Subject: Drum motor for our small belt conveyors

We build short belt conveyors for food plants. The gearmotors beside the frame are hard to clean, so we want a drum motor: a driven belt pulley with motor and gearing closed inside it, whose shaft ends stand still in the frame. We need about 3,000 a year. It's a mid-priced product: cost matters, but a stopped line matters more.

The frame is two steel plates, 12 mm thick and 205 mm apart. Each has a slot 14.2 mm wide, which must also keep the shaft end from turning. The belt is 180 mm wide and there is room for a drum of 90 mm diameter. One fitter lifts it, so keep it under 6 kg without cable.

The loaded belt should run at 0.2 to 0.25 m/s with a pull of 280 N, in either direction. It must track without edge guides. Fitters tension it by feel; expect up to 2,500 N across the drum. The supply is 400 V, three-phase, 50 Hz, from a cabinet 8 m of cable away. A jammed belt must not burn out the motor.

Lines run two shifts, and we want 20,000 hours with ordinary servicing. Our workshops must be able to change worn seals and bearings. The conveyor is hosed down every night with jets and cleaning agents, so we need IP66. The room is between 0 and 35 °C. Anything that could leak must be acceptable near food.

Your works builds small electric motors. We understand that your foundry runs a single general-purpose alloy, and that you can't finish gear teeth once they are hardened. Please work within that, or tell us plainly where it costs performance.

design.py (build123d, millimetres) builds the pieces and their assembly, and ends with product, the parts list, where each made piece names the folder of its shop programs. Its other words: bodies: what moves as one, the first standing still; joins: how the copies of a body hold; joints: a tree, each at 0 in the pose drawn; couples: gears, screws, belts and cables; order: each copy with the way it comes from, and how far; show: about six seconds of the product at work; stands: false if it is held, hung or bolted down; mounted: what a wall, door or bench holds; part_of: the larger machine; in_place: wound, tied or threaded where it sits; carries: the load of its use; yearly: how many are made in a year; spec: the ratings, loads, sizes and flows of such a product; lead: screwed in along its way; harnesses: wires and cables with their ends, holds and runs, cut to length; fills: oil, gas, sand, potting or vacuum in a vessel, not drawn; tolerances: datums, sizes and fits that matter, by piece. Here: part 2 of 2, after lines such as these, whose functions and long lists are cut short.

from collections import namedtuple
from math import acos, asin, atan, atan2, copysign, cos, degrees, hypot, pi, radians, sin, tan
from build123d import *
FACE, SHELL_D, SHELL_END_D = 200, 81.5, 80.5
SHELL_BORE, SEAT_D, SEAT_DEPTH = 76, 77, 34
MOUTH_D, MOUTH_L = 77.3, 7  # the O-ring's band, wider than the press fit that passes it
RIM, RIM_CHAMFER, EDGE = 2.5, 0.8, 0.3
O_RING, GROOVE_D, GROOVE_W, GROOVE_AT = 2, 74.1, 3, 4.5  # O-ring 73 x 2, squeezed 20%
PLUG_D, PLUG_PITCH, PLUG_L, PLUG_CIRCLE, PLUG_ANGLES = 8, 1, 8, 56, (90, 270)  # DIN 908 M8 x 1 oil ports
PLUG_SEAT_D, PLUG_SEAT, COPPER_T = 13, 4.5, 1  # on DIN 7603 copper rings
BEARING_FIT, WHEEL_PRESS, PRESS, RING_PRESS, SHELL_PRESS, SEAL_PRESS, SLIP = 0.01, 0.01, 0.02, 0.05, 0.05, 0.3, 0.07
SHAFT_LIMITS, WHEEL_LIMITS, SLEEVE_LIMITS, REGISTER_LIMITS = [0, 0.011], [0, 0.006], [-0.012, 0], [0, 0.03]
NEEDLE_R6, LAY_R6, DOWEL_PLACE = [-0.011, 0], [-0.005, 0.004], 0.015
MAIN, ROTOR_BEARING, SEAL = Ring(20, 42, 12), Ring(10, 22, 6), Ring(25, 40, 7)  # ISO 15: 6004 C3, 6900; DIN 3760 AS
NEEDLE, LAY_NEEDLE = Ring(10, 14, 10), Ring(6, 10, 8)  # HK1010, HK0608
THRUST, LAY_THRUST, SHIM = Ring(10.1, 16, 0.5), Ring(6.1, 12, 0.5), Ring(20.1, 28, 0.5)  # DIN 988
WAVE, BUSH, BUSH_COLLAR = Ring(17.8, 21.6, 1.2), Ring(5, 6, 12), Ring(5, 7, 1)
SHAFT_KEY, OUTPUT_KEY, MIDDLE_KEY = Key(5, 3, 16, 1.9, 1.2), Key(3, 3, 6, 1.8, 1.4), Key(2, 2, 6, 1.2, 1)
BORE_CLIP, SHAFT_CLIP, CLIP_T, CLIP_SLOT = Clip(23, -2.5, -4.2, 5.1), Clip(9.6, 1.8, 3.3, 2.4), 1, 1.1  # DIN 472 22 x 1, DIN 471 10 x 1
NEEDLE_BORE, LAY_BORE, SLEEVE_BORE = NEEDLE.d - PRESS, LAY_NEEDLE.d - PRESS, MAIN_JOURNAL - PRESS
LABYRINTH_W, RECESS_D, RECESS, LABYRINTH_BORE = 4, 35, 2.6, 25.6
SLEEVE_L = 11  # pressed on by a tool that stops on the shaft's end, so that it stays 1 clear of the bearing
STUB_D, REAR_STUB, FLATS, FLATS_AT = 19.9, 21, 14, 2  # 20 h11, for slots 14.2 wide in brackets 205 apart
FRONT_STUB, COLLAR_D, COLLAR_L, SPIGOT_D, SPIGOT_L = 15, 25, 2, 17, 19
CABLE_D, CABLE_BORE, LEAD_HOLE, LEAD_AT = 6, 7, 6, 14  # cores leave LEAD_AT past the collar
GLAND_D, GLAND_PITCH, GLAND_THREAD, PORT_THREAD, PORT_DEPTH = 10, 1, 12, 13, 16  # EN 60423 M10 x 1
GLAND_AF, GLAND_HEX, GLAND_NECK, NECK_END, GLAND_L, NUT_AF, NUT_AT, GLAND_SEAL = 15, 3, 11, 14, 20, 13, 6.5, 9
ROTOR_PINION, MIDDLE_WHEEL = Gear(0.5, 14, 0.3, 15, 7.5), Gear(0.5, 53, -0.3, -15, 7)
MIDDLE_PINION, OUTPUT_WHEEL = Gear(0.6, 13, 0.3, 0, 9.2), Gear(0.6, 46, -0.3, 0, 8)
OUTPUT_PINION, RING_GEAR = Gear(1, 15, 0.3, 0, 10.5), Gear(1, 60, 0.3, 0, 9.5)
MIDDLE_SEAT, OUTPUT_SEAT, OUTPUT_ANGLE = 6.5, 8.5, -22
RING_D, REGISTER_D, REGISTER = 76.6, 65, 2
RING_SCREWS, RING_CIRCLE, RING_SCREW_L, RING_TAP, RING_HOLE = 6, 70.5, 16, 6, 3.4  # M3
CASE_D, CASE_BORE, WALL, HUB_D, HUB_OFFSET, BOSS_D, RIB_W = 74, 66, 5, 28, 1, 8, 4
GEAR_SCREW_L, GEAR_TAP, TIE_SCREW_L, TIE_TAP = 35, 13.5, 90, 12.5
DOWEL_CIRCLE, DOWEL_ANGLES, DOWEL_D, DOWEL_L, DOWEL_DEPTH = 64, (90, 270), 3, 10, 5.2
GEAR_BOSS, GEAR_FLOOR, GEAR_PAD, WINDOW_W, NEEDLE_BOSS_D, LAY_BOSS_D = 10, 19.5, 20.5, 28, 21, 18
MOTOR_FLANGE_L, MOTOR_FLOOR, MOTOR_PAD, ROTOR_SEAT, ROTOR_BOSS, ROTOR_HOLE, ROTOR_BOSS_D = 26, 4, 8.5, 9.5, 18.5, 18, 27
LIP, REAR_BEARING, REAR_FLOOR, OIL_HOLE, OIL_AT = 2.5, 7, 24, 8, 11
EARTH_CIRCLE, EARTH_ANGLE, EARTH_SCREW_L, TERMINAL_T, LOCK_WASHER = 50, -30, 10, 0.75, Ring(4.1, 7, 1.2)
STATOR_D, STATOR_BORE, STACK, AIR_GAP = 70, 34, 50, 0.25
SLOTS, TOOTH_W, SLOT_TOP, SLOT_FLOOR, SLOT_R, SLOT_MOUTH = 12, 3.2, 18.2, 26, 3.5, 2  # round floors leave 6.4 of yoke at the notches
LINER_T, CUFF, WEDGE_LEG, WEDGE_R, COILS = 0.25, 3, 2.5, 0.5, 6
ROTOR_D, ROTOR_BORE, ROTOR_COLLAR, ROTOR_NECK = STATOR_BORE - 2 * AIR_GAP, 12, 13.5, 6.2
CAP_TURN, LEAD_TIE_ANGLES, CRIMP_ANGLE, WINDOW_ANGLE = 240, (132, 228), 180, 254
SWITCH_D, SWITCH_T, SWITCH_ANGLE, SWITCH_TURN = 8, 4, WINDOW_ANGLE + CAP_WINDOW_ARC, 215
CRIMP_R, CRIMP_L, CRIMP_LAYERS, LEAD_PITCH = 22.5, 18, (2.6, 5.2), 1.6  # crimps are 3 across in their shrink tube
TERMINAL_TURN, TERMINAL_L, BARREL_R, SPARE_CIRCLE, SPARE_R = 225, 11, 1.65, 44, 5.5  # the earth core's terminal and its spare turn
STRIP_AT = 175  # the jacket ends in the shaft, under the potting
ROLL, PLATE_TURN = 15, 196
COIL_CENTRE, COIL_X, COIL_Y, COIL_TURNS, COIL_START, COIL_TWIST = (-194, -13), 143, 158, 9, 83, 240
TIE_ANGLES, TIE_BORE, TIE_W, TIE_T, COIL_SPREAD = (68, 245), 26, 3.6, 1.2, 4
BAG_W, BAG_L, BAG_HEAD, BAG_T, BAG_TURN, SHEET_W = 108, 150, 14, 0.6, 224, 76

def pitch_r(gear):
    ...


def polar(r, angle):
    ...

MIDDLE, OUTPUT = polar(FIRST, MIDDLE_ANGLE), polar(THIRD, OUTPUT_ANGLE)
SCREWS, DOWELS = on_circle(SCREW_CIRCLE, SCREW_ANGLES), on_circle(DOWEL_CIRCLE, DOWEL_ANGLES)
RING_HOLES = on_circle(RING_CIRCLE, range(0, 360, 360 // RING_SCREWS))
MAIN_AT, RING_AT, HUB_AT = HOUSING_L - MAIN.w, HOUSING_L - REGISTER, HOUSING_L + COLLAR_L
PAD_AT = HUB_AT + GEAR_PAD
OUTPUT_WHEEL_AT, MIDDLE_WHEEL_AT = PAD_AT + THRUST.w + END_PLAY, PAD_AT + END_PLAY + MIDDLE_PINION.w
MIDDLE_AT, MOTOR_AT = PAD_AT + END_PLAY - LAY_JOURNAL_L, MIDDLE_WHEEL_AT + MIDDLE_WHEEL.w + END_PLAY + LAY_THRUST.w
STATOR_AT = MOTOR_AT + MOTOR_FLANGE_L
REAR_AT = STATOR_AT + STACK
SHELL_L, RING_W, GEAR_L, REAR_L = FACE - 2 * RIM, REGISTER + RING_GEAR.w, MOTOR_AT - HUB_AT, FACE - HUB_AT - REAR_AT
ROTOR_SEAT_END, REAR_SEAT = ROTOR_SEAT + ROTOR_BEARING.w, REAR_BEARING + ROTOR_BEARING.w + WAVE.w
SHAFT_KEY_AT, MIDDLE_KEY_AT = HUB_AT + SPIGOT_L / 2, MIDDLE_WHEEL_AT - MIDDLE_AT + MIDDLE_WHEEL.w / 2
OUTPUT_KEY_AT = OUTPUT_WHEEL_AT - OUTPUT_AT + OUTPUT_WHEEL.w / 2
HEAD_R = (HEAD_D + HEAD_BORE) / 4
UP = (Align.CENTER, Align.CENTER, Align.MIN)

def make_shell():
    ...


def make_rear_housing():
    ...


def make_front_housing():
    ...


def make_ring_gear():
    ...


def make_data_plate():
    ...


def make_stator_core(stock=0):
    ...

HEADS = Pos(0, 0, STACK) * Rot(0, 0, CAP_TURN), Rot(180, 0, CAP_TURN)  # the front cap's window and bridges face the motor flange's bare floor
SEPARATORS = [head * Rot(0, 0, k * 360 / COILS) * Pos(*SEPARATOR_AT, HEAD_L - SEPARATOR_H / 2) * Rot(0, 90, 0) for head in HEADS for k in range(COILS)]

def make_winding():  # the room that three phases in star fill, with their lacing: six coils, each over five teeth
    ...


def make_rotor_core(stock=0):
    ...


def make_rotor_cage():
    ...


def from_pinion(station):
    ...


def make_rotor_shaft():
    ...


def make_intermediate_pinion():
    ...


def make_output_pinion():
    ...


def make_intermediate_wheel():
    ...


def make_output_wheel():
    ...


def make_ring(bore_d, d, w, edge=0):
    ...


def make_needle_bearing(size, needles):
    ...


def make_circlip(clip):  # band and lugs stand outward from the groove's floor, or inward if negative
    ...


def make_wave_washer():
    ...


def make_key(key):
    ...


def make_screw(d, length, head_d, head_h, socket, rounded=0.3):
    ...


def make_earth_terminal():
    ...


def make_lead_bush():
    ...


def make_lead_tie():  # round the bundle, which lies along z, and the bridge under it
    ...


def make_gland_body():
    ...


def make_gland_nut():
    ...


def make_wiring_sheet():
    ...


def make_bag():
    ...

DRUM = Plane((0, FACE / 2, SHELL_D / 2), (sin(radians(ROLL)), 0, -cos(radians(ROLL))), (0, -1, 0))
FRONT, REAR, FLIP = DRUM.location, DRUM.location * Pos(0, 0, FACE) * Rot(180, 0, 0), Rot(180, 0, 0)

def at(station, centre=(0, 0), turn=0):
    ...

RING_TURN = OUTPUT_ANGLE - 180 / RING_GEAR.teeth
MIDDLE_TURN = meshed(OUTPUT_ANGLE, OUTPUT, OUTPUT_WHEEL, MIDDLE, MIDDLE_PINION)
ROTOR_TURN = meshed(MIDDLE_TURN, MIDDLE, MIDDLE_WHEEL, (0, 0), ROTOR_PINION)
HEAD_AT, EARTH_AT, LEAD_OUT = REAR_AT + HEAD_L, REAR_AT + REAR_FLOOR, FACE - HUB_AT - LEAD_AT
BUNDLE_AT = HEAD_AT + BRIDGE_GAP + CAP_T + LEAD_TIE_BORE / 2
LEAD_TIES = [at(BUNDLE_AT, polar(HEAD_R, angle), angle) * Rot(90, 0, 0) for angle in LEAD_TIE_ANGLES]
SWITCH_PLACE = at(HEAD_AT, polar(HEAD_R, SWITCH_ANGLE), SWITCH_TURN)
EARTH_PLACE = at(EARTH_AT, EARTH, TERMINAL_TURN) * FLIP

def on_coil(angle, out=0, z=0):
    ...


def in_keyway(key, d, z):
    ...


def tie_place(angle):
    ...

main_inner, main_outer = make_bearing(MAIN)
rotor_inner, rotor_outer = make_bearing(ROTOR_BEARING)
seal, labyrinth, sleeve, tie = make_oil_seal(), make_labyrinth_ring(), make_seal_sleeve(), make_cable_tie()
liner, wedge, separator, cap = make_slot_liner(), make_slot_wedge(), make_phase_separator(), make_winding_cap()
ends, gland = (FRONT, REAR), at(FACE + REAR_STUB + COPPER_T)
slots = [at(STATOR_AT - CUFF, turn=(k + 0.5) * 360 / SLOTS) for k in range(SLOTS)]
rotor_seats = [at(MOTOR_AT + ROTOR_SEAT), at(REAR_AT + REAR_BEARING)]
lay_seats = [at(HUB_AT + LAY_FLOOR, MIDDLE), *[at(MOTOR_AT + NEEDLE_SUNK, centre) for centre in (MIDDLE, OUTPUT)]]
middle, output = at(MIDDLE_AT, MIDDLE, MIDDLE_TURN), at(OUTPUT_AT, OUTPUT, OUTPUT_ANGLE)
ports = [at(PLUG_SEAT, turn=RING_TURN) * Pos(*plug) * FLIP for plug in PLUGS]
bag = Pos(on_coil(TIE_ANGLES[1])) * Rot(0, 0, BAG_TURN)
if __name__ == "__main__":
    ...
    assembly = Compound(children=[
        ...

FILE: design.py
        *[at(HUB_AT + GEAR_FLOOR - WALL, screw) * FLIP * make_screw(4, GEAR_SCREW_L, 7, 4, 3) for screw in SCREWS],  # Gear screw
        *[at(EARTH_AT + WALL, screw) * make_screw(4, TIE_SCREW_L, 7, 4, 3) for screw in SCREWS],  # Tie screw
        at(STATOR_AT) * make_stator_core(),  # Stator core-1
        *[slot * liner for slot in slots],  # Slot liner
        *[slot * wedge for slot in slots],  # Slot wedge
        at(STATOR_AT) * make_winding(),  # Winding-1
        *[at(STATOR_AT) * place * separator for place in SEPARATORS],  # Phase separator
        *[at(STATOR_AT) * head * cap for head in HEADS],  # Winding cap
        SWITCH_PLACE * Cylinder(SWITCH_D / 2, SWITCH_T, align=UP),  # Thermal switch-1
        EARTH_PLACE * make_earth_terminal(),  # Earth terminal-1
        EARTH_PLACE * Pos(0, 0, TERMINAL_T) * make_ring(*LOCK_WASHER),  # Earth washer-1
        EARTH_PLACE * Pos(0, 0, TERMINAL_T + LOCK_WASHER.w) * make_screw(4, EARTH_SCREW_L, 7, 4, 3),  # Earth screw-1
        at(LEAD_OUT, (CABLE_BORE / 2 - 0.5, 0)) * Rot(0, 90, 0) * make_lead_bush(),  # Lead bush-1
        *[place * make_lead_tie() for place in LEAD_TIES],  # Lead tie
        at(FACE + REAR_STUB) * make_ring(GLAND_D + 0.2, 13.5, COPPER_T),  # Gland ring-1
        gland * make_gland_body(),  # Gland body-1
        gland * Pos(0, 0, NUT_AT + 2) * make_ring(CABLE_D, GLAND_SEAL, GLAND_L - NUT_AT - 5),  # Gland seal-1
        gland * make_gland_nut(),  # Gland nut-1
        at(MIDDLE_WHEEL_AT, turn=ROTOR_TURN) * make_rotor_shaft(),  # Rotor shaft-1
        at(STATOR_AT) * make_rotor_core(),  # Rotor core-1
        at(STATOR_AT) * make_rotor_cage(),  # Rotor cage-1
        *[place * rotor_inner for place in rotor_seats],  # Rotor bearing inner
        *[place * rotor_outer for place in rotor_seats],  # Rotor bearing outer
        at(MOTOR_AT + ROTOR_SEAT_END) * make_circlip(BORE_CLIP),  # Bore circlip-1
        at(MOTOR_AT + ROTOR_SEAT - CLIP_T) * make_circlip(SHAFT_CLIP),  # Shaft circlip-1
        at(REAR_AT + REAR_SEAT - WAVE.w) * make_wave_washer(),  # Wave washer-1
        middle * make_intermediate_pinion(),  # Intermediate pinion-1
        middle * in_keyway(MIDDLE_KEY, MIDDLE_SEAT, MIDDLE_KEY_AT) * make_key(MIDDLE_KEY),  # Intermediate key-1
        at(MIDDLE_WHEEL_AT, MIDDLE, MIDDLE_TURN) * make_intermediate_wheel(),  # Intermediate wheel-1
        *[at(station - LAY_THRUST.w, MIDDLE) * make_ring(*LAY_THRUST) for station in (PAD_AT, MOTOR_AT)],  # Layshaft washer
        output * make_output_pinion(),  # Output pinion-1
        output * in_keyway(OUTPUT_KEY, OUTPUT_SEAT, OUTPUT_KEY_AT) * make_key(OUTPUT_KEY),  # Output key-1
        at(OUTPUT_WHEEL_AT, OUTPUT, OUTPUT_ANGLE) * make_output_wheel(),  # Output wheel-1
        *[at(station, OUTPUT) * make_ring(*THRUST) for station in (HUB_AT + GEAR_BOSS - THRUST.w, PAD_AT)],  # Thrust washer
        at(HUB_AT + (GEAR_BOSS + GEAR_PAD - NEEDLE.w) / 2, OUTPUT) * make_needle_bearing(NEEDLE, 18),  # Needle bearing-1
        *[place * make_needle_bearing(LAY_NEEDLE, 12) for place in lay_seats],  # Layshaft bearing
        at(RIM) * make_shell(),  # Shell-1
        at(0, turn=RING_TURN) * make_front_housing(),  # Front housing-1
        at(FACE, turn=PLATE_TURN) * FLIP * make_rear_housing(),  # Rear housing-1
        *[end * Pos(0, 0, GROOVE_AT + GROOVE_W / 2) * Torus((GROOVE_D + MOUTH_D) / 4, O_RING / 2) for end in ends],  # Housing ring
        at(RING_AT, turn=RING_TURN) * make_ring_gear(),  # Ring gear-1
        *[at(RING_AT + RING_W, turn=RING_TURN) * Pos(*hole) * make_screw(3, RING_SCREW_L, 5.7, 1.65, 2, 1.4) for hole in RING_HOLES],  # Ring gear screw
        *[end * Pos(0, 0, MAIN_AT) * main_inner for end in ends],  # Main bearing inner
        *[end * Pos(0, 0, MAIN_AT) * main_outer for end in ends],  # Main bearing outer
        *[end * Pos(0, 0, LABYRINTH_W) * seal for end in ends],  # Oil seal
        *[end * labyrinth for end in ends],  # Labyrinth ring
        *[port * make_ring(PLUG_D + 0.2, 12, COPPER_T) for port in ports],  # Plug ring
        *[port * Pos(0, 0, COPPER_T) * make_screw(PLUG_D, PLUG_L, 12, 3, 4) for port in ports],  # Oil plug
        at(FACE, turn=PLATE_TURN) * make_data_plate(),  # Data plate-1
        *[tie_place(angle) * tie for angle in TIE_ANGLES],  # Cable tie
        bag * make_bag(),  # Bag-1
        bag * make_wiring_sheet(),  # Wiring sheet-1
    ])


# ---- Wiring

def inside(r, angle, station=BUNDLE_AT):
    return at(station, polar(r, angle)).position


def across(angle):
    return inside(1, angle, 0) - DRUM.origin


def crimp(k, along=0):
    """The phases' three crimps lie side by side on the cap, and the switch's two on top of them."""
    layer, place = divmod(k, 3)
    return (at(HEAD_AT + CRIMP_LAYERS[layer], turn=CRIMP_ANGLE) * Pos(CRIMP_R + (2 * place + layer - 2) * LEAD_PITCH, along)).position


def spare_turn(angle):
    """The earth core's slack, which climbs to the flange's floor over the thermal switch."""
    return (at(EARTH_AT - 3 + angle / 200, turn=SWITCH_ANGLE) * Pos(SPARE_CIRCLE / 2, 0) * Pos(*polar(-SPARE_R, angle))).position


def coiled(angle):
    twist, slack, r = COIL_TWIST - 0.3 * (COIL_START - angle), sin(radians(angle - TIE_ANGLES[0])) ** 2, (TIE_BORE - CABLE_D) / 2
    return on_coil(angle, polar(r + COIL_SPREAD * slack, twist)[0], min(TIE_T + TIE_BORE / 2 + polar(r, twist)[1], TIE_BORE - CABLE_D / 2))


def laid(start, way, end):
    curve = Spline(*way)
    count = round(curve.length / CABLE_D)
    return {"via": [start, round(curve.length), *curve.positions([k / count for k in range(1, count)]), end], "dressed": True}


def coil_tie(k, angle):
    return {"by": f"Cable tie-{k}", "at": coiled(angle), "along": (coiled(angle - 1) - coiled(angle + 1)).normalized(), "after": f"Cable tie-{k}"}


def lead_tie(k):
    return {"by": f"Lead tie-{k}", "at": LEAD_TIES[k - 1].position, "along": LEAD_TIES[k - 1].z_axis.direction, "after": f"Lead tie-{k}"}


def wire(core, start, end):
    return [core.net, start, end, f"0.5 mm2 PTFE 600 V {core.colour}", core.amps]


Core = namedtuple("Core", "net colour amps pin fan tail")  # its pin on the stator; its length from a lead tie to its crimp; how its free end lies
CORES = [
    Core("L1", "brown", 0.23, "winding.1", 20, [(-346, -109, 3), (-368, -102, 7), (-379, -86, 9)]),
    Core("L2", "black", 0.23, "winding.2", 21, [(-320, -123, 14), (-309, -117, 29), (-300, -108, 33), (-309, -101, 30)]),
    Core("L3", "grey", 0.23, "winding.3", 23, [(-331, -116, 2), (-360, -103, 2), (-385, -103, 2)]),
    Core("T1", "white", 0.5, "switch.1", 21, [(-334, -120, 3), (-353, -110, 7), (-372, -79, 10)]),  # T1 and T2 lie in series with the contactor's coil
    Core("T2", "white", 0.5, "switch.2", 22, [(-335, -122, 3), (-355, -111, 5), (-375, -80, 7)]),
    Core("PE", "green-yellow", 0, None, None, [(-328, -116, 4), (-354, -101, 6), (-387, -94, 3)]),
]
LIVE, OUTWARD = [core for core in CORES if core.pin], DRUM.z_dir
GRIP, SHEATH_END, COIL_END = inside(0, 0, FACE + REAR_STUB + NECK_END), Vector(-296, -132, 3), TIE_ANGLES[1] - 360 * (COIL_TURNS + 1)
SHEATH_WAY = (SHEATH_END - coiled(COIL_END)).normalized()
LOOP = [(0, -143, 41), (-8, -160, 40), (-25, -166, 39), (-46, -156, 38), (-69, -129, 37), (-90, -91, 34), (-111, -58, 28), (-142, -36, 18), (-180, -26, 10), (-217, -36, 8),
        (-240, -60, 10), (-244, -82, 13), (-232, -98, 15), (-212, -99, 18), (-195, -81, 20), (-188, -47, 19), (-194, -11, 16), (-205, 32, 10), (-217, 82, 5), (-215, 112, 4), (-203, 132, 3.5)]
CRIMPS = {f"crimp {core.net}": {"by": "splice", "at": crimp(k), "along": across(CRIMP_ANGLE + 90)} for k, core in enumerate(LIVE)}  # butt crimps in PVDF shrink tube

STATOR_LEADS = {  # made with the stator; the star point and the leads' joints to the enamelled wire are laced into the head
    "name": "Stator leads", "after": "Thermal switch-1",
    "ends": {
        "winding": {"on": "Winding-1", "by": "lead", "at": inside(HEAD_R, WINDOW_ANGLE, HEAD_AT), "out": OUTWARD, "row": across(WINDOW_ANGLE), "pitch": LEAD_PITCH},
        "switch": {"on": "Thermal switch-1", "by": "lead", "at": (SWITCH_PLACE * Pos(SWITCH_D / 2, 0, SWITCH_T / 2)).position,
                   "out": across(SWITCH_TURN), "row": across(SWITCH_TURN + 90), "pitch": LEAD_PITCH},
        **CRIMPS,
    },
    "holds": {"leads tie": lead_tie(2)},
    "runs": [["winding", 14, "leads tie"], ["switch", 21, inside(28.5, WINDOW_ANGLE), "leads tie"],
             *[["leads tie", core.fan, crimp(k, CRIMP_L / 2), f"crimp {core.net}"] for k, core in enumerate(LIVE)]],
    "wires": [wire(core, core.pin, f"crimp {core.net}.1") for core in LIVE],
}

MOTOR_CABLE = {  # threaded bare through shaft and bush; crimps and terminal go on afterwards, and the free end is stripped last
    "name": "Motor cable", "after": "Lead bush-1",
    "ends": {
        **{name: {**end, "along": -end["along"], "mates": f"Stator leads.{name}", "fitted_in_place": True, "after": "Lead tie-1"} for name, end in CRIMPS.items()},
        "earth": {"on": "Earth screw-1", "drawn": "Earth terminal-1", "by": "ring M4", "at": (EARTH_PLACE * Pos(TERMINAL_L, 0, BARREL_R)).position,
                  "out": across(TERMINAL_TURN), "fitted_in_place": True, "after": "Earth screw-1"},
        "inner strip": {"by": "strip", "at": inside(0, 0, STRIP_AT), "along": OUTWARD},
        "outer strip": {"by": "strip", "at": SHEATH_END, "along": SHEATH_WAY},
        **{core.net: {"by": "open", "at": core.tail[-1], "out": -(Spline(SHEATH_END, *core.tail) % 1)} for core in CORES},
    },
    "holds": {
        "loop tie": lead_tie(1),
        "potting": {"by": "glue", "on": "Lead bush-1", "at": inside(BUSH.w, 0, LEAD_OUT), "along": across(0)},  # epoxy, on etched cores
        "earth dab": {"by": "glue", "on": "Rear flange-1", "at": spare_turn(450), "along": across(SWITCH_ANGLE), "after": "Earth screw-1"},
        "gland": {"by": "Gland seal-1", "at": GRIP, "along": OUTWARD, "after": "Gland nut-1"},
        "coil start": coil_tie(1, TIE_ANGLES[0]),
        "coil end": coil_tie(2, COIL_END),
    },
    "runs": [
        *[[f"crimp {core.net}", core.fan, crimp(k, -CRIMP_L / 2), "loop tie"] for k, core in enumerate(LIVE)],
        {"via": ["loop tie", 72, inside(28, 100), inside(25, 60), inside(28, 30), "potting"], "cover": "white sleeve"},  # in glass sleeving; it lets the flange lie open beside the stator
        ["potting", 76, inside(18, -20), *[spare_turn(angle) for angle in range(0, 450, 45)], "earth dab", 23, spare_turn(500), "earth"],  # the longest core, so the last to let go
        ["potting", 25, "inner strip", 60, "gland"],
        laid("gland", [GRIP, *LOOP, *map(coiled, range(COIL_START, TIE_ANGLES[0] - 1, -3))], "coil start"),
        laid("coil start", map(coiled, range(TIE_ANGLES[0], COIL_END - 1, -3)), "coil end"),
        laid("coil end", [coiled(COIL_END), SHEATH_END], "outer strip"),
        *[laid("outer strip", [SHEATH_END, SHEATH_END + SHEATH_WAY * CABLE_D, *core.tail], core.net) for core in CORES],
    ],
    "cables": [{"kind": "6x0.5 PTFE cable 600 V, red-orange PUR jacket", "d": CABLE_D, "from": "inner strip", "to": "outer strip",
                "cores": [[core.net, str(k), str(k), core.colour, core.amps] for k, core in enumerate(CORES, 1)]}],
    "wires": [*[wire(core, f"inner strip.{k}", f"crimp {core.net}.1" if core.pin else "earth.1") for k, core in enumerate(CORES, 1)],
              *[wire(core, f"outer strip.{k}", f"{core.net}.1") for k, core in enumerate(CORES, 1)]],
}


def copies(name, count):
    return [f"{name}-{k + 1}" for k in range(count)]


def made(folder, material, finish):
    return {"folder": folder, "material": material, "finish": finish}


def bought(name, material, finish, **more):
    return {"bought": name, "material": material, "finish": finish, **more}


def thread(d, pitch, start, end, male=True):
    return {"male": male, "d": d, "pitch": pitch, "from": [0, 0, start], "to": [0, 0, end]}


def band(d, z, size, centre=(0, 0), **more):
    """The limits of a round face: an ISO class, or [under, over] on its size."""
    return {"at": [*centre, z], "d": d, "size": size, **more}


def hinge(name, centre=(0, 0)):
    return {"name": name, "type": "hinge", "on": "frame", "moves": name, "at": list(at(PAD_AT, centre).position), "axis": list(DRUM.z_dir)}


def put(names, side=None, travel=40):
    """An assembly step, from the gear end (1) or from the cable end (-1)."""
    return {"put": names if isinstance(names, list) else [names], **({"from": [0, side, 0], "travel": travel} if side else {})}


def sideways(name, turn, travel=8):
    return {"put": [name], "from": across(turn), "travel": travel}


def bearing(name, k):
    return [f"{name} bearing inner-{k}", f"{name} bearing outer-{k}"]


RATIO = MIDDLE_WHEEL.teeth / ROTOR_PINION.teeth * OUTPUT_WHEEL.teeth / MIDDLE_PINION.teeth * RING_GEAR.teeth / OUTPUT_PINION.teeth
GLAND, GEAR_STEEL = "brass cable gland M10 x 1, long thread, long nut, cable 3 to 6 mm, IP68", "case-hardening steel 16MnCr5"

HUB_BAND, HOUSING_BANDS = band(SPIGOT_D, GEAR_BOSS, "H6"), [band(SEAT_D + SHELL_PRESS, MAIN_AT, "js7"), band(SEAL.d, LABYRINTH_W, "H7")]
BANDS = {
    "Gear housing": [HUB_BAND, band(NEEDLE_BORE, GEAR_FLOOR, NEEDLE_R6, OUTPUT), band(LAY_BORE, GEAR_FLOOR - WALL, LAY_R6, MIDDLE),
                     *[band(DOWEL_D, GEAR_L - DOWEL_DEPTH / 2, "H7", dowel, position=DOWEL_PLACE) for dowel in DOWELS]],
    "Motor flange": [*[band(LAY_BORE, MOTOR_FLOOR, LAY_R6, centre) for centre in (MIDDLE, OUTPUT)],
                     *[band(DOWEL_D, DOWEL_DEPTH / 2, "H7", dowel, position=DOWEL_PLACE) for dowel in DOWELS]],
    "Rear flange": [band(SPIGOT_D, REAR_FLOOR, "H6")],
    **{f"{end} shaft": [band(SPIGOT_D + PRESS, SHAFT_KEY_AT, SHAFT_LIMITS)] for end in ("Front", "Rear")},
    "Rotor shaft": [band(ROTOR_BORE + PRESS, from_pinion(STATOR_AT + STACK / 2), SHAFT_LIMITS)],
    "Intermediate pinion": [band(MIDDLE_SEAT + WHEEL_PRESS, MIDDLE_KEY_AT, WHEEL_LIMITS)],
    "Output pinion": [band(OUTPUT_SEAT + PRESS, OUTPUT_KEY_AT, WHEEL_LIMITS)],
    "Seal sleeve": [band(SLEEVE_BORE, SLEEVE_L / 2, SLEEVE_LIMITS)],
    "Labyrinth ring": [band(SEAL.d + RING_PRESS, LABYRINTH_W / 2, "js7")],
    "Shell": [band(SEAT_D, z, "H7") for z in (MAIN_AT, SHELL_L - MAIN_AT)],
    "Front housing": [*HOUSING_BANDS, band(REGISTER_D - SLIP, RING_AT + REGISTER / 2, REGISTER_LIMITS)],
    "Rear housing": HOUSING_BANDS,
}

product = {
    "name": "Conveyor drum motor",
    "yearly": 3000,
    "part_of": "belt conveyor",
    "stands": False,
    "mounted": ["Front shaft-1", "Rear shaft-1"],
    "pieces": {
        "Shell": made("shell", "stainless steel 304", "stainless steel"),
        "Front housing": made("front_housing", "stainless steel 304", "stainless steel"),
        "Rear housing": made("rear_housing", "stainless steel 304", "stainless steel"),
        "Ring gear": made("ring_gear", "alloy steel 42CrMo4", "grey steel"),
        "Labyrinth ring": made("labyrinth_ring", "stainless steel 303", "stainless steel"),
        "Data plate": made("data_plate", "stainless steel 304", "stainless steel"),
        "Seal sleeve": made("seal_sleeve", "stainless steel 420", "stainless steel"),
        "Front shaft": made("front_shaft", "stainless steel 303", "stainless steel"),
        "Rear shaft": made("rear_shaft", "stainless steel 303", "stainless steel"),
        "Gear housing": made("gear_housing", "aluminium A380", "aluminium"),
        "Motor flange": made("motor_flange", "aluminium A380", "aluminium"),
        "Rear flange": made("rear_flange", "aluminium A380", "aluminium"),
        "Stator core": made("stator_core", "electrical steel M400-50A", "grey steel"),
        "Slot liner": made("slot_liner", "aramid paper", "cream paper"),
        "Slot wedge": made("slot_wedge", "polyester film", "white plastic"),
        "Phase separator": made("phase_separator", "aramid paper", "cream paper"),
        "Winding": made("winding", "copper winding", "copper"),
        "Winding cap": made("winding_cap", "PBT-GF30 V0", "black plastic"),
        "Rotor core": made("rotor_core", "electrical steel M400-50A", "grey steel"),
        "Rotor cage": made("rotor_cage", "aluminium 99.7", "aluminium"),  # cast by a rotor foundry; A380 conducts too poorly
        "Rotor shaft": made("rotor_shaft", GEAR_STEEL, "steel"),
        "Intermediate pinion": made("intermediate_pinion", GEAR_STEEL, "steel"),
        "Intermediate wheel": made("intermediate_wheel", GEAR_STEEL, "steel"),
        "Output pinion": made("output_pinion", GEAR_STEEL, "steel"),
        "Output wheel": made("output_wheel", GEAR_STEEL, "steel"),
        **{f"{name} bearing {ring}": {"bought": f"BEARING {number}"} for name, number in (("Main", 6004), ("Rotor", 6900)) for ring in ("inner", "outer")},
        "Needle bearing": bought("drawn cup needle bearing HK1010, 10 x 14 x 10", "bearing steel 100Cr6", "bright steel", grams=4),
        "Layshaft bearing": bought("drawn cup needle bearing HK0608, 6 x 10 x 8", "bearing steel 100Cr6", "bright steel", grams=2),
        "Bore circlip": bought("bore circlip DIN 472 22 x 1, groove 23 x 1.1", "spring steel", "blackened spring steel", flexible=True),
        "Shaft circlip": bought("shaft circlip DIN 471 10 x 1, groove 9.6 x 1.1", "spring steel", "blackened spring steel", flexible=True),
        "Oil seal": bought("rotary shaft seal 25 x 40 x 7, type AS, nbr", "rubber NBR", "black rubber", grams=12),
        "Wave washer": bought("wave spring washer 21.6 x 17.8 x 0.3, 30 N, 2.06 free", "spring steel", "bright steel", flexible=True),
        "Thrust washer": bought("shim ring 10 x 16 x 0.5, hardened steel, DIN 988", "spring steel", "steel"),
        "Layshaft washer": bought("shim ring 6 x 12 x 0.5, hardened steel, DIN 988", "spring steel", "steel"),
        "Shim": bought("shim ring 20 x 28 x 0.5, steel, DIN 988", "spring steel", "steel"),
        **{f"{name} key": bought(f"parallel key DIN6885 A {key.w} x {key.h} x {key.l}, steel C45", "steel C45", "bright steel")
           for name, key in (("Shaft", SHAFT_KEY), ("Intermediate", MIDDLE_KEY), ("Output", OUTPUT_KEY))},
        "Dowel": {"bought": f"ISO2338 {DOWEL_D}x{DOWEL_L}"},
        "Gear screw": {"bought": f"ISO4762 M4x{GEAR_SCREW_L}"},
        "Tie screw": {"bought": f"ISO4762 M4x{TIE_SCREW_L}"},
        "Earth screw": {"bought": f"ISO4762 M4x{EARTH_SCREW_L}"},
        "Ring gear screw": {"bought": f"ISO7380 M3x{RING_SCREW_L}"},
        "Oil plug": bought("screw plug DIN908 M8x1, stainless, hexagon socket 4", "stainless steel 304", "stainless steel", threads=[thread(PLUG_D, PLUG_PITCH, 0, -PLUG_L)]),
        "Plug ring": bought("flat sealing ring DIN 7603 8 x 12 x 1, copper, for M8", "copper, annealed", "copper"),
        "Gland ring": bought("flat sealing ring DIN 7603 10 x 13.5 x 1, copper, for M10", "copper, annealed", "copper"),
        "Housing ring": {"bought": "ORING 73x2", "material": "rubber NBR"},
        "Earth washer": bought("spring lock washer M4, DIN 7980, square section, 4.1 x 7 x 1.2", "zinc steel", "zinc steel"),
        "Thermal switch": bought("bimetal thermal switch 140 C, opens when hot, 250 V 2.5 A, insulated", "PPS-GF40", "white plastic", grams=2),
        "Earth terminal": bought("bare crimp ring terminal M4, 0.5-1.5 mm2", "copper, tinned", "tin"),
        "Lead bush": bought("insulating cable bush with collar 5 x 6 x 12", "PPS-GF40", "white plastic"),
        "Lead tie": bought("cable tie 2.5 x 100, ETFE, 170 C, 80 N", "ETFE", "#3aa6c4 plastic", flexible=True),
        "Gland body": bought(GLAND, "brass", "nickel-plated", threads=[thread(GLAND_D, GLAND_PITCH, 0, -GLAND_THREAD), thread(GLAND_NECK, 1, GLAND_HEX, NECK_END)]),
        "Gland seal": bought(GLAND, "rubber NBR", "black rubber"),
        "Gland nut": bought(GLAND, "brass", "nickel-plated", threads=[thread(GLAND_NECK, 1, NUT_AT, GLAND_L - 3, male=False)]),
        "Cable tie": bought("cable tie 3.6 x 140, nylon, 180 N", "PA6", "black plastic", flexible=True),
        "Bag": bought("zip bag 110 x 165", "LDPE", "clear", grams=3),
        "Wiring sheet": bought("wiring sheet, folded", "card", "white paper", grams=2, flexible=True),  # shows a contactor that holds itself in, and stays off once T1 and T2 have dropped it
    },
    "bodies": {
        "frame": ["Gear housing-1"],
        "rotor": ["Rotor shaft-1", "Rotor core-1", "Rotor cage-1", "Shaft circlip-1", *copies("Rotor bearing inner", 2)],
        "intermediate": ["Intermediate pinion-1", "Intermediate key-1", "Intermediate wheel-1"],
        "output": ["Output pinion-1", "Output key-1", "Output wheel-1"],
        "drum": ["Shell-1", "Front housing-1", "Rear housing-1", "Ring gear-1", "Data plate-1", *copies("Ring gear screw", RING_SCREWS),
                 *[copy for name in ("Main bearing outer", "Oil seal", "Labyrinth ring", "Housing ring", "Plug ring", "Oil plug") for copy in copies(name, 2)]],
    },
    "joins": [  # housings and main bearings are pressed in wet with a retaining compound that lets go at 150 C
        *[[piece, f"{end} housing-1", "press"] for k, end in ((1, "Front"), (2, "Rear")) for piece in ("Shell-1", f"Main bearing outer-{k}", f"Oil seal-{k}", f"Labyrinth ring-{k}")],
        *[[f"Seal sleeve-{k}", f"{end} shaft-1", "press"] for k, end in ((1, "Front"), (2, "Rear"))],
        *[[piece, "Gear housing-1", "press"] for piece in ("Front shaft-1", "Needle bearing-1", "Layshaft bearing-1", *copies("Dowel", 2))],
        *[[piece, "Motor flange-1", "press"] for piece in ("Layshaft bearing-2", "Layshaft bearing-3", "Rotor bearing outer-1")],
        ["Bore circlip-1", "Motor flange-1", "snap"],
        ["Shaft circlip-1", "Rotor shaft-1", "snap"],
        ["Rear shaft-1", "Rear flange-1", "press"],
        ["Lead bush-1", "Rear flange-1", "glue"],  # by the potting that seals the cores in the shaft
        *[[piece, "Rotor shaft-1", "press"] for piece in ("Rotor core-1", *copies("Rotor bearing inner", 2))],  # the core is shrunk on
        ["Rotor cage-1", "Rotor core-1", "overmould"],  # cast in before the core is ground
        *[[f"{name} wheel-1", f"{name} pinion-1", "press"] for name in ("Intermediate", "Output")],
        *[[liner, "Stator core-1", "glue"] for liner in copies("Slot liner", SLOTS)],  # the varnish
        *[[copy, "Winding-1", "glue"] for name, count in (("Slot liner", SLOTS), ("Slot wedge", SLOTS), ("Phase separator", 2 * COILS), ("Winding cap", 2))
          for copy in copies(name, count)],  # the varnish
        ["Thermal switch-1", "Winding-1", "glue"],  # laced on and varnished
        *[[tie, "Winding cap-1", "tie"] for tie in copies("Lead tie", 2)],
        ["Data plate-1", "Rear housing-1", "glue"],
        *[[screw, "Motor flange-1", "glue"] for screw in copies("Gear screw", 3) + copies("Tie screw", 3)],  # thread locker
        *[[screw, "Front housing-1", "glue"] for screw in copies("Ring gear screw", RING_SCREWS)],  # thread locker
        ["Cable tie-2", "Bag-1", "tie"],  # threaded through the bag's eyes
        ["Wiring sheet-1", "Bag-1", "rests"],  # zipped in
    ],
    "joints": [hinge("rotor"), hinge("intermediate", MIDDLE), hinge("output", OUTPUT), hinge("drum")],
    "couples": [
        {"follows": "intermediate", "drive": "rotor", "ratio": -ROTOR_PINION.teeth / MIDDLE_WHEEL.teeth, "between": ["Intermediate wheel-1", "Rotor shaft-1"]},
        {"follows": "output", "drive": "intermediate", "ratio": -MIDDLE_PINION.teeth / OUTPUT_WHEEL.teeth, "between": ["Output wheel-1", "Intermediate pinion-1"]},
        {"follows": "drum", "drive": "output", "ratio": OUTPUT_PINION.teeth / RING_GEAR.teeth, "between": ["Ring gear-1", "Output pinion-1"]},
    ],
    "harnesses": [STATOR_LEADS, MOTOR_CABLE],
    "order": [
        put("Motor flange-1"),
        put(["Layshaft bearing-2", "Layshaft bearing-3"], 1),
        put(bearing("Rotor", 1), -1),
        put("Bore circlip-1", -1),
        {"group": "rotor", "steps": [put("Rotor core-1"), put("Rotor cage-1", 1), put("Rotor shaft-1", 1, 80), put(bearing("Rotor", 2), -1)]},  # the cage is cast in place
        put("@rotor", -1),  # a tube backs the inner ring from the gear side
        put("Shaft circlip-1", 1),
        put("Layshaft washer-2", 1),
        {"group": "layshaft", "steps": [put("Intermediate pinion-1"), sideways("Intermediate key-1", MIDDLE_TURN), put("Intermediate wheel-1", -1)]},
        {**put("@layshaft", 1), "lead": 2 * pi * pitch_r(MIDDLE_WHEEL) / tan(radians(MIDDLE_WHEEL.helix)), "at": list(at(PAD_AT, MIDDLE).position)},
        {"group": "front shaft", "steps": [put("Front shaft-1"), sideways("Shaft key-1", 180)]},
        {"group": "gear housing", "steps": [put("Gear housing-1"), put("@front shaft", 1), put(["Needle bearing-1", "Layshaft bearing-1", *copies("Dowel", 2)], -1),
                                            put("Thrust washer-1", 1), put("Output pinion-1", 1, 80), put(["Thrust washer-2", "Layshaft washer-1"], -1),
                                            sideways("Output key-1", OUTPUT_ANGLE), put("Output wheel-1", -1)]},
        put("@gear housing", 1),
        put(copies("Gear screw", 3), 1),
        {"group": "stator", "steps": [put("Stator core-1"), put(copies("Slot liner", SLOTS), -1, 60), put(copies("Slot wedge", SLOTS), -1, 60),
                                      {"put": ["Winding-1"], "in_place": "wound"},  # coils are wound aside and drawn in with their wedges
                                      put(copies("Phase separator", 2 * COILS)[:COILS], -1), put(copies("Phase separator", 2 * COILS)[COILS:], 1),
                                      put("Winding cap-2", 1), put("Winding cap-1", -1), put("Thermal switch-1", -1), {"put": ["Lead tie-2"], "in_place": "tied"}]},
        put("@stator", -1, 100),
        {"group": "rear shaft", "steps": [put("Rear shaft-1"), sideways("Shaft key-2", 180)]},
        {"group": "rear flange", "steps": [put("Rear flange-1"), put("@rear shaft", -1), {"put": ["Lead bush-1"], "path": [across(0) * (BUSH.w + 1), -OUTWARD * 40]},
                                           put("Earth terminal-1", 1), put("Earth washer-1", 1), put("Earth screw-1", 1), put("Wave washer-1", 1)]},
        {"put": ["Lead tie-1"], "in_place": "tied"},  # once the cores are crimped to the stator's leads, with the rear flange still open
        put("@rear flange", -1),
        put(copies("Tie screw", 3), -1, 130),
        {"group": "shell", "steps": [put("Front housing-1"), put("Housing ring-1", -1), put(bearing("Main", 1), -1),
                                     put("Ring gear-1", -1), put(copies("Ring gear screw", RING_SCREWS), -1), put("Shell-1", -1)]},
        put("@shell", 1, 230),

        {"group": "rear end", "steps": [put("Rear housing-1"), put("Housing ring-2", 1), put(bearing("Main", 2), 1)]},
        put("Shim-1", -1, 60),
        put("@rear end", -1, 60),
        *[put(f"{piece}-{k}", side) for k, side in ((1, 1), (2, -1)) for piece in ("Oil seal", "Labyrinth ring", "Seal sleeve")],
        put("Gland ring-1", -1),
        put(["Gland body-1", "Gland seal-1", "Gland nut-1"], -1),  # over the cable, which went in with the rear flange
        put(copies("Plug ring", 2), 1),
        put(copies("Oil plug", 2), 1),
        put("Data plate-1", -1, 50),
        {"put": ["Bag-1"], "from": [0, 0, 1], "travel": 40},
        {"put": ["Wiring sheet-1"], "from": [*polar(1, BAG_TURN), 0], "travel": BAG_L},
        {"put": copies("Cable tie", 2), "in_place": "tied"},
    ],
    "tolerances": {piece: {"features": features} for piece, features in BANDS.items()},
    "show": [{"move": {"rotor": 360 * RATIO}, "seconds": 6, "steady": True}],
    "carries": [{"on": ["Shell-1"], "newtons": 3300, "way": [1, 0, 0]}],
    "fills": [{"in": "Shell-1", "of": "mineral oil", "litres": 0.12},  # food-grade white oil, up to the axis: the rotor's pinion dips whichever flat is up
              {"in": "Rear shaft-1", "of": "potting", "litres": 0.001}],
    "spec": {
        "volts": 400, "watts": 75, "ip": 66,  # watts at the rotor; fuses and the contactor that the thermal switch drops are the conveyor's
        "work": [{"drive": "rotor", "by": "motor", "out": "drum", "newtons": 12900, "rated": 270}],
        "loads": [{"joint": "drum", "newton_metres": 12.9}],
        "mates": [["Front shaft-1", "flats 14 on 20"], ["Rear shaft-1", "flats 14 on 20"]],
    },
}
